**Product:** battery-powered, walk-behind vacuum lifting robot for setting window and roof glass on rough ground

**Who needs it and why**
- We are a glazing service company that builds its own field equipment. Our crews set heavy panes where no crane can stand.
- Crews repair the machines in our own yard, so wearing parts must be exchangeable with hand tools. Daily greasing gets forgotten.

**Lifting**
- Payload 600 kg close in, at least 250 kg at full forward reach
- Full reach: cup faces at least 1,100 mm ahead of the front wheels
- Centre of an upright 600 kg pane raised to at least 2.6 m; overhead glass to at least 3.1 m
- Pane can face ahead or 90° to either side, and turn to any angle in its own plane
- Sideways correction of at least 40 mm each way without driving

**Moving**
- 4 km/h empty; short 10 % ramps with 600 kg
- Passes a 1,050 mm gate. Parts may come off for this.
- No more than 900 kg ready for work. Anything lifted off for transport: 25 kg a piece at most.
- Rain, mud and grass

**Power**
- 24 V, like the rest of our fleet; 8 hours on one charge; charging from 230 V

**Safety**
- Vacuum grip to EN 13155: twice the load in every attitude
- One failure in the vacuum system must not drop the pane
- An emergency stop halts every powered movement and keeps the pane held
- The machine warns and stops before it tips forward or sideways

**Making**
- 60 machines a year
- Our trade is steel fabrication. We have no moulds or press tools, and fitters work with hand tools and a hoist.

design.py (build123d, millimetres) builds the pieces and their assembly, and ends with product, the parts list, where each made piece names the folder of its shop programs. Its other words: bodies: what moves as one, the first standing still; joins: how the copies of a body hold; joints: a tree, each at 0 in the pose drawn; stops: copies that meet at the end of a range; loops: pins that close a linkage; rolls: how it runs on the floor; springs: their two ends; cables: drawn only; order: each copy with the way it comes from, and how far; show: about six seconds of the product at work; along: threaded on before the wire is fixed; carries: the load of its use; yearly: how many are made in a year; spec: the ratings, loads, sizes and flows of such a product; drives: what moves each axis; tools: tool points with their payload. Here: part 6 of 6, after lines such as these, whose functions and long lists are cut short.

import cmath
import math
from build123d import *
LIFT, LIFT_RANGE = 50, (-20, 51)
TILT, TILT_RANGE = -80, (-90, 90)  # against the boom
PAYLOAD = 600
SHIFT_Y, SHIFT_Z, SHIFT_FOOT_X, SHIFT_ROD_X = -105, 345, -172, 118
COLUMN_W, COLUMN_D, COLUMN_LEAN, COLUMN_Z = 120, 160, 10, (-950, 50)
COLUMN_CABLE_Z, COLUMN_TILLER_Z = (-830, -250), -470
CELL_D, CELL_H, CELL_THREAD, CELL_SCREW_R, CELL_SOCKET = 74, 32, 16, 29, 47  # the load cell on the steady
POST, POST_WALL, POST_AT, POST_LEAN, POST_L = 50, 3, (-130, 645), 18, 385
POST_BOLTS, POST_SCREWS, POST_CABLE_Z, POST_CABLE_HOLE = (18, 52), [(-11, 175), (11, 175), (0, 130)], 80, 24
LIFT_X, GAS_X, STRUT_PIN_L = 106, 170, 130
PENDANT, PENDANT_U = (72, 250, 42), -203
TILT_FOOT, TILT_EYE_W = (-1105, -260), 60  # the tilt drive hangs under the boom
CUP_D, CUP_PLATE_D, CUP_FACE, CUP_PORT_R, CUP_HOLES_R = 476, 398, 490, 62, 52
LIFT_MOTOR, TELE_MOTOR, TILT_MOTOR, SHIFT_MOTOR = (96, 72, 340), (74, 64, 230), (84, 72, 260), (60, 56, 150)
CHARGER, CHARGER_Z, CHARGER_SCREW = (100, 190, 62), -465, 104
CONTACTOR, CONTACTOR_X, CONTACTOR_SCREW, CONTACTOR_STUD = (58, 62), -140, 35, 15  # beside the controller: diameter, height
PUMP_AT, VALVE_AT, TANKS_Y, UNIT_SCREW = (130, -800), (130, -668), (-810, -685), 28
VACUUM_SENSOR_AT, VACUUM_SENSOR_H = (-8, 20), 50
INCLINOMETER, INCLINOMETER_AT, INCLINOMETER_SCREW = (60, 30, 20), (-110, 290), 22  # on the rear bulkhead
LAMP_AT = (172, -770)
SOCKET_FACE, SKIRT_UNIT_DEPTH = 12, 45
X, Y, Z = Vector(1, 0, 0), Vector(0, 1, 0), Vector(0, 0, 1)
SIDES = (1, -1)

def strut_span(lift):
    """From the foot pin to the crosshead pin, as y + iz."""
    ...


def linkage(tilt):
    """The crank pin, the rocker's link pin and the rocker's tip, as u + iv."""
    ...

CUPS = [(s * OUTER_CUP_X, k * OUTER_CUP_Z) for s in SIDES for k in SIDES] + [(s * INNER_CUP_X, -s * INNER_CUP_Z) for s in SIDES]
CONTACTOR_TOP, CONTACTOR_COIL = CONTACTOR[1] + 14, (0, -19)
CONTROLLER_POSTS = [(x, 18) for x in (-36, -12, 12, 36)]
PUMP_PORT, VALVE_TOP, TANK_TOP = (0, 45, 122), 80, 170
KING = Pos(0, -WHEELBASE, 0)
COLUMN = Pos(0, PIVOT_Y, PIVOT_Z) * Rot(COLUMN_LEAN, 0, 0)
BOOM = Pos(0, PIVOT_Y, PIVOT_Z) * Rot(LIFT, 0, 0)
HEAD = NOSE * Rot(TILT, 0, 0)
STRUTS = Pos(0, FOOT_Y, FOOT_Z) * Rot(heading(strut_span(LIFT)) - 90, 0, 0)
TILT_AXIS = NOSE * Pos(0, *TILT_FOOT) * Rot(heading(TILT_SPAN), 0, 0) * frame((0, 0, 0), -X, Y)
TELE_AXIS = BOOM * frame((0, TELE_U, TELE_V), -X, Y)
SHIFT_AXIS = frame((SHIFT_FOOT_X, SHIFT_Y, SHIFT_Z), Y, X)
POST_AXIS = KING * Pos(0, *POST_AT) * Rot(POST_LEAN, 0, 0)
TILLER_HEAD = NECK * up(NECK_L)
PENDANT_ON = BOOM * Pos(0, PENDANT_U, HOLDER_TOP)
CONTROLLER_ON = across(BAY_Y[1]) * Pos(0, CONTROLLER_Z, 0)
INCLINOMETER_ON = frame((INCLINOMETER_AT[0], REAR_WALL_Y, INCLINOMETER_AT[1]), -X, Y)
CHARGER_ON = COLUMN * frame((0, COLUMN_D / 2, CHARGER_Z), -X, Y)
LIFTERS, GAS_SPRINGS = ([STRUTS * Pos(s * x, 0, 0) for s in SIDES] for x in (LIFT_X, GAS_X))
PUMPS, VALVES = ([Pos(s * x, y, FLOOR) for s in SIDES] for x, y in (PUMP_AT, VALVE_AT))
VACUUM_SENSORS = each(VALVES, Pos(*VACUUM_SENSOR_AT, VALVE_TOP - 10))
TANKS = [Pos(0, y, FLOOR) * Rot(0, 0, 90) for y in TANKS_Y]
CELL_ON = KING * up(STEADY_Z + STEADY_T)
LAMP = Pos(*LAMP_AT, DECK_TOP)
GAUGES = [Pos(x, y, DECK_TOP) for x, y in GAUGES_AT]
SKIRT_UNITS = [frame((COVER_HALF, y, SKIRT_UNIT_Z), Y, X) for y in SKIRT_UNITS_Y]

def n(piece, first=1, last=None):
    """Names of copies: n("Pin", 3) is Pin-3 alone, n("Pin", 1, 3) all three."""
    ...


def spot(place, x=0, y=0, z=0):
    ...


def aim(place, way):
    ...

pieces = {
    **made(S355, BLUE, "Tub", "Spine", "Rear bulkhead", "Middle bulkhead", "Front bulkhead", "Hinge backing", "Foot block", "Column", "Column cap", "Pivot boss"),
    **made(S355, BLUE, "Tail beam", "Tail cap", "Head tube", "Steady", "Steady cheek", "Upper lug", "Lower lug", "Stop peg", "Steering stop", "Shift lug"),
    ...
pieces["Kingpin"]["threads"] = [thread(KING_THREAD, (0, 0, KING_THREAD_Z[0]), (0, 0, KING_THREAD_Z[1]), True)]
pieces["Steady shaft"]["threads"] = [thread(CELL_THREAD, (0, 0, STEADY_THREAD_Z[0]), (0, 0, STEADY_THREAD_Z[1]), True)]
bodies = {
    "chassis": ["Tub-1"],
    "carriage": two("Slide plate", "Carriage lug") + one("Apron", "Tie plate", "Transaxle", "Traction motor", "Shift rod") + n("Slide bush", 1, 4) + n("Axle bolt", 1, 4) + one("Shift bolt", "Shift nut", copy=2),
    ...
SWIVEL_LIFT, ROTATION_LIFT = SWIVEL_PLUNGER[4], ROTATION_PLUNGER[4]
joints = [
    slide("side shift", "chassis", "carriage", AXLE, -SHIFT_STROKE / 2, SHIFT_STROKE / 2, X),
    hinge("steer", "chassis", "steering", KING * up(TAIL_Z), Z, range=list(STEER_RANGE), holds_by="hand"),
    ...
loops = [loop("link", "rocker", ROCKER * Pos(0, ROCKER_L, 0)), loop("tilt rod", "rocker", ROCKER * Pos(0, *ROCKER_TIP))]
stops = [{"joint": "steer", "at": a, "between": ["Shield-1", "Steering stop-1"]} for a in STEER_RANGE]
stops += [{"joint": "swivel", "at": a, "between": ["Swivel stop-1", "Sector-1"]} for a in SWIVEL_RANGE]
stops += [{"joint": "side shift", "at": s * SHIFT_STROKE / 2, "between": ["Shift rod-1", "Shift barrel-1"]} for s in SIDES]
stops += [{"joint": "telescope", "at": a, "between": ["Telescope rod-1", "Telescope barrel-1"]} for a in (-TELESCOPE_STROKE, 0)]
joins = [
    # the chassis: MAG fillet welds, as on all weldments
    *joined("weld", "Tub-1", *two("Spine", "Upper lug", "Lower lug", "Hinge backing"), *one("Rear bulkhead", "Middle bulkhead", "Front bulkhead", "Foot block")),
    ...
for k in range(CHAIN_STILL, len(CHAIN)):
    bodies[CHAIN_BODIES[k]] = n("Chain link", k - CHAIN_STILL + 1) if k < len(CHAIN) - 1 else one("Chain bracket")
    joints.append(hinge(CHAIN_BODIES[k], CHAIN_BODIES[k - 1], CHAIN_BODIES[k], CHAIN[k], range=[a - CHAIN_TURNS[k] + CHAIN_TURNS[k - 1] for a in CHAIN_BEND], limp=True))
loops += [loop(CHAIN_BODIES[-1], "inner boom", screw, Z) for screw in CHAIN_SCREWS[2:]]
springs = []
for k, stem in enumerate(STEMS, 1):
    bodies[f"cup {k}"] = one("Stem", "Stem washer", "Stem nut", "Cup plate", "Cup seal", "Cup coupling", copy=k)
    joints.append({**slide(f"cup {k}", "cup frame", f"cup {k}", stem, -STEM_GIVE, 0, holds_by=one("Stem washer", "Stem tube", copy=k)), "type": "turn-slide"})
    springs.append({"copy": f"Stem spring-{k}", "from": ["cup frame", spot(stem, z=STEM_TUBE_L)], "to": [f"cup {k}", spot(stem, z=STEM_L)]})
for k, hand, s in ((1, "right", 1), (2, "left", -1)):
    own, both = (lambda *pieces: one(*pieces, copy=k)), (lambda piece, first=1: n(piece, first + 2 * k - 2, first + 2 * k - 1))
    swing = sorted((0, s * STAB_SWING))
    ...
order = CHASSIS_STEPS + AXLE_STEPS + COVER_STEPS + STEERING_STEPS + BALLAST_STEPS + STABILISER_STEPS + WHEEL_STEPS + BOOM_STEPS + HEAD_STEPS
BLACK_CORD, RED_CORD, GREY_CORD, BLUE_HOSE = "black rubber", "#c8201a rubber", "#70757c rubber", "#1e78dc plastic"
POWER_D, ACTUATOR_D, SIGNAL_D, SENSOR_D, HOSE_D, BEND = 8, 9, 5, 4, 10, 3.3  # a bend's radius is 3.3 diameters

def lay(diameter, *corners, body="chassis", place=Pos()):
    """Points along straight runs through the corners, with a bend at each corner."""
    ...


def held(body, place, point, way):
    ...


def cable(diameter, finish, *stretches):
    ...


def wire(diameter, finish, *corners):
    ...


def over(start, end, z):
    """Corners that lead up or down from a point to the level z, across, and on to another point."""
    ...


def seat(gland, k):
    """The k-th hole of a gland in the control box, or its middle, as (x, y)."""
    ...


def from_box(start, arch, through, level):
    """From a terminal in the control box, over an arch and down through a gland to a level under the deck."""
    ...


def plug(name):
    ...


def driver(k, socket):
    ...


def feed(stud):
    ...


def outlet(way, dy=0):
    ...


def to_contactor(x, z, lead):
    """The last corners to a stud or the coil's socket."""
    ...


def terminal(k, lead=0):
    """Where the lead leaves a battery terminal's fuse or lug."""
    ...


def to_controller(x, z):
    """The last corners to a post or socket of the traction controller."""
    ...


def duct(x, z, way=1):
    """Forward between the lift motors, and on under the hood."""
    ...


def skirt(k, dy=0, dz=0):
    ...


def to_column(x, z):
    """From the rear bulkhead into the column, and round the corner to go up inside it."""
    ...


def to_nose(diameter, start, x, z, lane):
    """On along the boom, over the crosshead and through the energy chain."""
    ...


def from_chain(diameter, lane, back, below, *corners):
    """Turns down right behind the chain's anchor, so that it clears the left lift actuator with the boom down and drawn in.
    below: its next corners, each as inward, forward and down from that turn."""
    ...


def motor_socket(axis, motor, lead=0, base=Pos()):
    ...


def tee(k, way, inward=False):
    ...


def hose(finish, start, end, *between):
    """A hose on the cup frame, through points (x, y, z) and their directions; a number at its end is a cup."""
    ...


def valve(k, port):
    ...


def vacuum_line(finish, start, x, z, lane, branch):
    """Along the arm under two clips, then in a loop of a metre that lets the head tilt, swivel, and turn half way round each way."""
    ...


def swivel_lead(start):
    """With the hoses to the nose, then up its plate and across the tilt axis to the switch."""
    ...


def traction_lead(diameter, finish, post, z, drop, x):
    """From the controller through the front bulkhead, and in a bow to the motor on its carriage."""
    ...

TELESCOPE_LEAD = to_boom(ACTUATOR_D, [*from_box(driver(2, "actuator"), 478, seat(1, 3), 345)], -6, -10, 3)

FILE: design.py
CELL_LEAD = [spot(COLUMN, x, y, COLUMN_TILLER_Z - z) for x, y, z in ((0, 37, 90), (0, 0, 13), (-COLUMN_W / 2 - 30, 0, 13))]
CELL_LEAD += [spot(CELL_ON, *point) for point in ((-90, 72, 75), (0, 72, 75), (0, 72, CELL_H / 2), (0, CELL_SOCKET, CELL_H / 2))]
TILLER_OUT, TILLER_IN = spot(COLUMN, -COLUMN_W / 2 - 10, 0, COLUMN_TILLER_Z), spot(POST_AXIS, 0, -POST / 2 - 10, POST_CABLE_Z)
TILLER_BOW = [held("chassis", Pos(), TILLER_OUT, -X), held("chassis", Pos(), (-160, -1290, 670), -Y)]
TILLER_BOW += [held("steering", KING, (-150, -195, 665), -Y), held("steering", KING, (-75, -268, 680), (1, 0, 0.1)), held("steering", Pos(), TILLER_IN, aim(POST_AXIS, Y))]

# Supply rails
#   24 V, 100 Ah: two 12 V batteries in series. Plus runs through a 125 A fuse on its terminal and the isolator to the contactor and to the
#     fuse block's control stud; minus goes to the block's minus stud and to the traction controller. The frame carries no current.
#   Charger, 12 A: through the block's separate 20 A way to the isolator's battery stud, so that it charges with the key out.
#     It is double insulated, and its mains inlet is on its case.
#   Drive rail, 24 V, 16 mm2: from the contactor to the traction controller (80 A, 180 A peak), and to the fuse block's drive stud,
#     which feeds five drivers (20 A, 40 A peak) through 30 A each. The board lets travel and boom run only in turn.
#   Control rail, 24 V, 20 A fuse: it stays live after a stop, so that the pane is held. On the board it parts into four fused branches:
#     5 A for each vacuum circuit, 2 A for pendant, release valves and contactor coil, and 1 A for all sensors, the lamp and the 5 V module.
#   Tool socket, two poles, 24 V, 15 A fuse. The pendant's socket has twelve poles, and neither takes the other's plug.
# Loads and inputs
#   Traction motor, 74 A: controller, two 16 mm2 leads. Its brake, 1.3 A, and Hall sensor: controller, one cable of five cores.
#     The brake holds 960 N m at the wheels: the laden machine on 31 %, where the drive climbs 20 %.
#   Lift actuators, 16 A each: drivers 1 and 2. Telescope, 15 A: driver 3. Tilt, 20 A: driver 4. Side shift, 6 A: driver 5.
#     Each has one cable: 2 x 2.5 mm2 for the motor, and eight signal cores for brake (2), position sensor (3) and end switches (3).
#     Its driver releases the brake, and stops at the end switches; the position is absolute, so the lift pair needs no homing to keep in step.
#     From these positions the board keeps head and rocker off the hood when the boom is low and drawn in.
#   Drivers: plus and minus on one lead of two cores from the fuse block; one RS-485 lead each to the board.
#     Each is an H-bridge of 10 milliohm, which loses 4 W at 20 A, and the actuators run a fifth of the time at most;
#     no more than 15 W leave by the box's walls.
#   Load cell, inclinometer (pitch and roll) and two vacuum sensors, 4 to 20 mA each: board. A loop under 3.6 mA counts as its worst reading.
#   Swivel switch: board. It gives 24 V only while the head is straight, so a broken lead counts as swivelled.
#   Pumps, 2.5 A each: switches on the board, each worked straight by its own circuit's vacuum switch; they run on if the chip fails.
#   Release valves, 0.4 A each: plus through two toggles of the pendant in series, minus through a switch on the board.
#   Warning lamp: board. Once there is vacuum it flashes and sounds, on its own cell, unless the board keeps telling it that all is well.
#     The board does so only while both sensors read better than -55 kPa, both pump fuses give 24 V, and each vacuum switch agrees with its sensor.
#   Tiller throttle, belly switch, horn and battery gauge: controller. Four lines from the board free it to go ahead and back, and to go faster
#     than 0.2 and 1 km/h. It does 1 km/h at most while there is vacuum, and stands while the charger's contact reports the mains.
#   Pendant toggles: board, through the pendant's socket, each line with a resistor and a clamp.
#   Stop button: one contact in each lead of the contactor's coil, 0.4 A, so it cuts every drive, and all brakes fall in.
#     The board watches both contacts and the contactor's mirror contact, and won't start if one has stuck.
# Guard against tipping
#   The load cell weighs the rear wheels, 4 kN empty, on a slope as on the level. No pane is picked up unless the empty reading suits the pose within 0.3 kN.
#   Forward: the trip is 0.5 kN with the head straight, and 2.2 kN with it swivelled, since swinging 600 kg to the front by hand takes 1.6 kN off.
#     At the trip the alarm sounds and every move stops, raising too, so a pane that is too heavy stays on its rack. What is left is
#     to draw in, to undo the last move, and to creep back.
#   Travel: less than 1 kN over the trip it creeps at 0.2 km/h, with 2 J against the 40 J that would pitch it over with the highest load;
#     at 1 km/h these are 57 and 160 J. A slope ahead lowers the reading, and so stops it at the trip.
#   Sideways: from the pane's weight (the cell's change as it is picked up), the actuators' positions and the inclinometer the board works out
#     how much further the machine could lean. It takes the tiller as across, a swivelled head as at 90 degrees, and the stabilisers as folded:
#     their rollers only catch a fall. Under 4 degrees the alarm sounds, and it can only lower, draw in, centre the side shift and creep back.
#     On the level a swivelled pane of 600 kg may so go up to a lift of 25 degrees, and one of 300 kg to 45; a straight one all the way.
cables = [
    # batteries, isolator, contactor and fuse block
    wire(POWER_D, BLACK_CORD, terminal(1), terminal(1, 28), terminal(2, 28), terminal(2)),
    wire(POWER_D, RED_CORD, terminal(0), terminal(0, 45), duct(40, 351)[0], (100, -799, 356), skirt(0, 6, 4)),
    wire(POWER_D, RED_CORD, skirt(0, 6, -5), (80, -799, 340), *from_box(feed("charger"), 456, seat(2, None), 320)[::-1]),
    wire(POWER_D, RED_CORD, skirt(0, -6, -5), (90, -811, 340), *from_box(feed("control"), 465, seat(2, 4), 329)[::-1]),
    wire(POWER_D, RED_CORD, skirt(0, -6, 4), (60, -811, 356), *duct(14, 354), *to_contactor(-CONTACTOR_STUD, 0, 90)),
    wire(POWER_D, RED_CORD, *to_contactor(CONTACTOR_STUD, 4, 32)[::-1], spot(CONTROLLER_ON, *CONTROLLER_POSTS[0], CONTACTOR_TOP + 32), to_controller(*CONTROLLER_POSTS[0])[1]),
    wire(POWER_D, RED_CORD, *from_box(feed("drive"), 483, seat(2, 0), 347), *duct(0, 347), *to_contactor(CONTACTOR_STUD, -4, 60)),
    wire(POWER_D, BLACK_CORD, terminal(3), terminal(3, 30), (*terminal(3, 30)[:2], 416), *to_controller(*CONTROLLER_POSTS[3])),
    wire(POWER_D, BLACK_CORD, terminal(4), terminal(4, 133), duct(-14, 338)[0], *from_box(feed("minus"), 474, seat(2, 1), 338)[::-1]),
    wire(6, BLACK_CORD, *from_box(outlet(1), 448, seat(2, 5), 308), (100, -735, 340), skirt(1)),
    wire(6, BLACK_CORD, *from_box(outlet(0, -3), 448, seat(2, 3), 342), *to_column(11.5, 0)[:2], (38, -1030, 345), spot(CHARGER_ON, -38, -CHARGER[1] / 2 - 150, 30), spot(CHARGER_ON, -38, -CHARGER[1] / 2, 30)),
    # control board and drivers
    wire(SIGNAL_D, GREY_CORD, *over(outlet(2, -4), plug("supply"), 457)),
    wire(SENSOR_D, GREY_CORD, *from_box(plug("contactor"), 440, seat(2, 2), 366), *duct(-14, 366), *to_contactor(*CONTACTOR_COIL, 40)),
    *[wire(7, BLACK_CORD, *over(outlet(k + 3, 2), driver(k, "supply"), 462)) for k in range(5)],
    *[wire(3, GREY_CORD, *over(plug(f"driver {k + 1}"), driver(k, "bus"), 448 + 3 * k)) for k in range(5)],
    wire(SIGNAL_D, GREY_CORD, *from_box(plug("traction"), 448, seat(0, 0), 358), *duct(-42, 358), *to_controller(-30, -31)),
    wire(7, GREY_CORD, *from_box(plug("pendant"), 470, seat(0, None), 340), (-85, -865, 362), skirt(2)),
    # the guard's three sensors, the warning lamp, and the charger's contact, whose two cores come in with its lead
    wire(SENSOR_D, GREY_CORD, *from_box(plug("load cell"), 456, seat(0, 8), 328), (0, -825, 335), *to_column(0, 0), *CELL_LEAD),
    wire(SENSOR_D, GREY_CORD, *from_box(plug("slope"), 462, seat(0, 6), 350), *[spot(INCLINOMETER_ON, 0, INCLINOMETER[1] / 2 + lead, INCLINOMETER[2] / 2) for lead in (45, 10)]),
    swivel_lead([*from_box(plug("swivel"), 438, seat(0, 7), 322), (13.5, -825, 322)]),
    wire(SENSOR_D, GREY_CORD, *from_box(plug("lamp"), 442, seat(0, 10), 300), (*LAMP_AT, 300), spot(LAMP, z=-20)),
    wire(3, GREY_CORD, *over(outlet(0, -7), plug("charger"), 478)),
    # pumps, valves and vacuum sensors
    wire(SIGNAL_D, GREY_CORD, *from_box(plug("pump 1"), 426, seat(0, 9), 305), (PUMP_AT[0], -850, 305), spot(PUMPS[0], 0, -50, 86)),
    wire(SIGNAL_D, GREY_CORD, *from_box(plug("pump 2"), 426, seat(0, 5), 305), (-PUMP_AT[0], -830, 305), spot(PUMPS[1], 0, -30, 86)),
    *[wire(SIGNAL_D, GREY_CORD, *from_box(plug(f"valve {k + 1}"), 432, seat(0, hole), 303), spot(VALVES[k], 26, 18, 188), spot(VALVES[k], 26, 18, VALVE_TOP + 25)) for k, hole in enumerate((1, 4))],
    *[wire(SENSOR_D, GREY_CORD, *from_box(plug(f"vacuum {k + 1}"), 484, seat(0, k + 2), 297), *[spot(VACUUM_SENSORS[k], z=z) for z in (112, VACUUM_SENSOR_H)]) for k in (0, 1)],
    # travel
    traction_lead(POWER_D, RED_CORD, CONTROLLER_POSTS[1], (10, 5), 25, 20),
    traction_lead(POWER_D, BLACK_CORD, CONTROLLER_POSTS[2], (0, 11), 10, 0),
    traction_lead(6, GREY_CORD, (30, -31), (8, -8), 10, 55),
    cable(
        7,
        BLACK_CORD,
        lay(7, *to_controller(0, -31)[::-1], *duct(0, 368, -1), (0, -800, 345), *to_column(-11.5, 0), spot(COLUMN, -11.5, 37, COLUMN_TILLER_Z - 70), spot(COLUMN, -11.5, 0, COLUMN_TILLER_Z), TILLER_OUT)[:-1],
        TILLER_BOW,
        lay(7, (0, -POST / 2 + 2, POST_CABLE_Z), (0, 2, POST_CABLE_Z), (0, 2, POST_L), spot(POST_AXIS.inverse() * TILLER_HEAD, z=-42), body="steering", place=POST_AXIS)[1:],
    ),
    cable(20, BLACK_CORD, TILLER_BOW),  # its corrugated conduit
    # actuators
    *[
        cable(ACTUATOR_D, BLACK_CORD, lay(ACTUATOR_D, *from_box(driver(k, "actuator"), 472, seat(1, k + 1), 342), (s * 28, -640, 342), (s * 28, -600, 400)),
              lay(ACTUATOR_D, (s * 28, LIFT_MOTOR[1], 280), (s * 28, LIFT_MOTOR[1], 390), (s * LIFT_X, LIFT_MOTOR[1], 390), motor_socket(LIFTERS[k], LIFT_MOTOR, base=STRUTS), body="struts", place=STRUTS))
        for k, s in enumerate(SIDES)
    ],
    cable(ACTUATOR_D, BLACK_CORD, TELESCOPE_LEAD[0], lay(ACTUATOR_D, *TELESCOPE_LEAD[1], (-30, 290, 225), (-30, 290, 336), *[motor_socket(TELE_AXIS, TELE_MOTOR, lead, BOOM) for lead in (40, 0)], body="boom", place=BOOM)),
    cable(
        ACTUATOR_D,
        BLACK_CORD,
        to_nose(ACTUATOR_D, from_box(driver(3, "actuator"), 484, seat(1, 4), 332), 6, -10, 2),
        from_chain(ACTUATOR_D, 2, 23, [(33, 0, 52)], (-64, -670, -265), (-39, -695, -215), (-39, -725, -185), (-30, -745, -180)),
        [held("tilt actuator", TILT_AXIS, (0, TILT_MOTOR[1], TILT_MOTOR[2] + 12), -Z)],
    ),
    wire(ACTUATOR_D, BLACK_CORD, *from_box(driver(4, "actuator"), 484, seat(1, 0), 351), *duct(14, 368), (131, -300, 403), (131, SHIFT_Y, 403), motor_socket(SHIFT_AXIS, SHIFT_MOTOR)),
    cable(
        13,
        BLACK_CORD,
        [held("boom", PENDANT_ON, (8, -PENDANT[1] / 2, PENDANT[2] / 2), -Y), held("boom", PENDANT_ON, (70, -PENDANT[1] / 2 - 55, -15), (1, 0, -1))],
        [held("chassis", Pos(), *point) for point in (((150, -1520, 860), (0.4, 1, -1)), ((255, -1170, 610), (0.25, 1, -0.7)), ((300, -940, 400), (0, 1, -0.8)))],
        [held("chassis", SKIRT_UNITS[2], (0, 0, SOCKET_FACE), -Z)],
    ),
    # two vacuum circuits, blue and black: pump, valve block, tank, gauge and three cups
    *[wire(8, finish, *over(spot(PUMPS[k], *PUMP_PORT), valve(k, 2), 270)) for k, finish in enumerate((BLUE_HOSE, BLACK_CORD))],
    wire(8, BLUE_HOSE, *over(valve(0, 1), spot(TANKS[1], z=TANK_TOP), 315)),
    wire(8, BLACK_CORD, *over(valve(1, 3), spot(TANKS[0], z=TANK_TOP), 315)),
    wire(6, BLUE_HOSE, *over(valve(0, 3), spot(GAUGES[1], z=-20), 292)),
    wire(6, BLACK_CORD, *over(valve(1, 0), spot(GAUGES[0], z=-20), 292)),
    vacuum_line(BLUE_HOSE, [valve(0, 0), (*valve(0, 0)[:2], 320), (50, -790, 345)], 6, 10, 1, 1),
    vacuum_line(BLACK_CORD, [valve(1, 1), (*valve(1, 1)[:2], 320), (-140, -800, 345)], -6, 10, 0, 3),
    hose(BLUE_HOSE, tee(1, X), tee(2, -X, True)),
    hose(BLUE_HOSE, tee(1, -X), 4, ((-420, 370, -170), (-1, 0.2, -0.2))),
    hose(BLUE_HOSE, tee(2, X), 1, ((560, 385, -20), (0.5, 0.1, 1)), ((620, 420, 270), (0.2, 0.1, 1))),
    hose(BLUE_HOSE, tee(2, -Z), 5, ((350, 390, -215), (1, 0.8, 0))),
    hose(BLACK_CORD, tee(3, X), 2, ((460, 370, -60), (1, 0.1, 0)), ((690, 420, -220), (0.4, 0.1, -1))),
    hose(BLACK_CORD, tee(3, -X), tee(4, X, True)),
    hose(BLACK_CORD, tee(4, -X), 3, ((-665, 385, 0), (-0.4, 0.1, 1))),
    hose(BLACK_CORD, tee(4, -Z), 6, ((-360, 395, -180), (1, 0.6, 0))),
]
SHIFT_FORCE, LIFT_FORCE, TELE_FORCE, TILT_FORCE, OVERLOAD = 6000, 12000, 15000, 40000, 1.3  # rated newtons, and where the drivers limit the current
# levers in metres: the lift's mean, from the stroke that it uses, and the least that the tilt has anywhere in its range
LIFT_ARM = (abs(strut_span(LIFT_RANGE[1])) - abs(strut_span(LIFT_RANGE[0]))) / math.radians(LIFT_RANGE[1] - LIFT_RANGE[0]) / 1000
TILT_LENGTHS = [abs(linkage(tilt)[2] - complex(*TILT_FOOT)) for tilt in range(TILT_RANGE[0], TILT_RANGE[1] + 1)]
TILT_ARM = min(b - a for a, b in zip(TILT_LENGTHS, TILT_LENGTHS[1:])) / math.radians(1) / 1000

product = {
    "name": "Glazing robot",
    "yearly": 60,
    "pieces": pieces,
    "bodies": bodies,
    "joins": joins,
    "joints": joints,
    "loops": loops,
    "stops": stops,
    "springs": springs,
    "rolls": {"along": [0, 1, 0], "wheels": [[f"{hand} {end} wheel", f"{end.title()} tyre-{k}"] for end in ("front", "rear") for k, hand in ((1, "right"), (2, "left"))]},
    "drives": [
        # one motor: its differential shares 252 N m, 610 at the controller's 180 A, between the wheels; 50 rpm is 4 km/h; listed for each wheel
        *[{"joint": f"{hand} front wheel", "by": ["Traction motor-1", f"Front hub-{k}"], "rated": 126, "peak": 305, "speed": 300, "brake": True} for k, hand in ((1, "right"), (2, "left"))],
        {"joint": "side shift", "by": ["Shift motor-1", "Shift rod-1"], "rated": SHIFT_FORCE, "peak": round(OVERLOAD * SHIFT_FORCE), "speed": 8, "brake": True},
        # both actuators push, in step; the gas springs add 15 to 19 kN on the same lever, and carry the boom's weight and part of the pane's;
        # the rating is that of the two actuators alone, on their mean lever (0.36 to 0.59 m), and "by" names the right one
        {"joint": "lift", "by": ["Lift motor-1", "Lift rod-1"], "rated": round(2 * LIFT_FORCE * LIFT_ARM), "peak": round(2 * OVERLOAD * LIFT_FORCE * LIFT_ARM), "speed": 1, "brake": True},
        {"joint": "telescope", "by": ["Telescope motor-1", "Telescope rod-1"], "rated": TELE_FORCE, "peak": round(OVERLOAD * TELE_FORCE), "speed": 8, "brake": True},
        # the lever is 0.08 to 0.19 m; the rating holds on the least
        {"joint": "tilt", "by": ["Tilt motor-1", "Tilt rod-1"], "rated": round(TILT_FORCE * TILT_ARM), "peak": round(OVERLOAD * TILT_FORCE * TILT_ARM), "speed": 1.4, "brake": True},
    ],
    # 600 kg up to 0.8 m ahead of the axle, falling to 276 kg at full reach, with a quarter in hand against tipping;
    "tools": [{"on": "Beam-1", "at": spot(HEAD, 0, CUP_FACE, 0), "payload_kg": PAYLOAD}],
    "cables": cables,
    "order": order,
    "carries": [{"on": n("Cup plate", 1, len(CUPS)), "newtons": round(9.81 * PAYLOAD)}],
    "show": [
        {"move": {"telescope": -700, "lift": -42, "tilt": 72, "steer": 30}, "seconds": 1.6},
        {"move": {"steer": 0, "swivel lock": SWIVEL_LIFT, "rotation lock": ROTATION_LIFT}, "seconds": 0.4},
        {"move": {"roll": 500, "side shift": 40, "swivel": 35}, "seconds": 1},
        {"move": {"swivel": 0, "rotation": 90}, "seconds": 1},
        {"move": {"rotation": 0}, "seconds": 0.8},
        {"move": {"swivel lock": 0, "rotation lock": 0}, "seconds": 0.2},
        {"move": {"telescope": 0, "lift": 0, "tilt": 0, "side shift": 0}, "seconds": 1.8},
    ],
    "spec": {"grams": 828000, "volts": 24, "run_hours": 8},
}
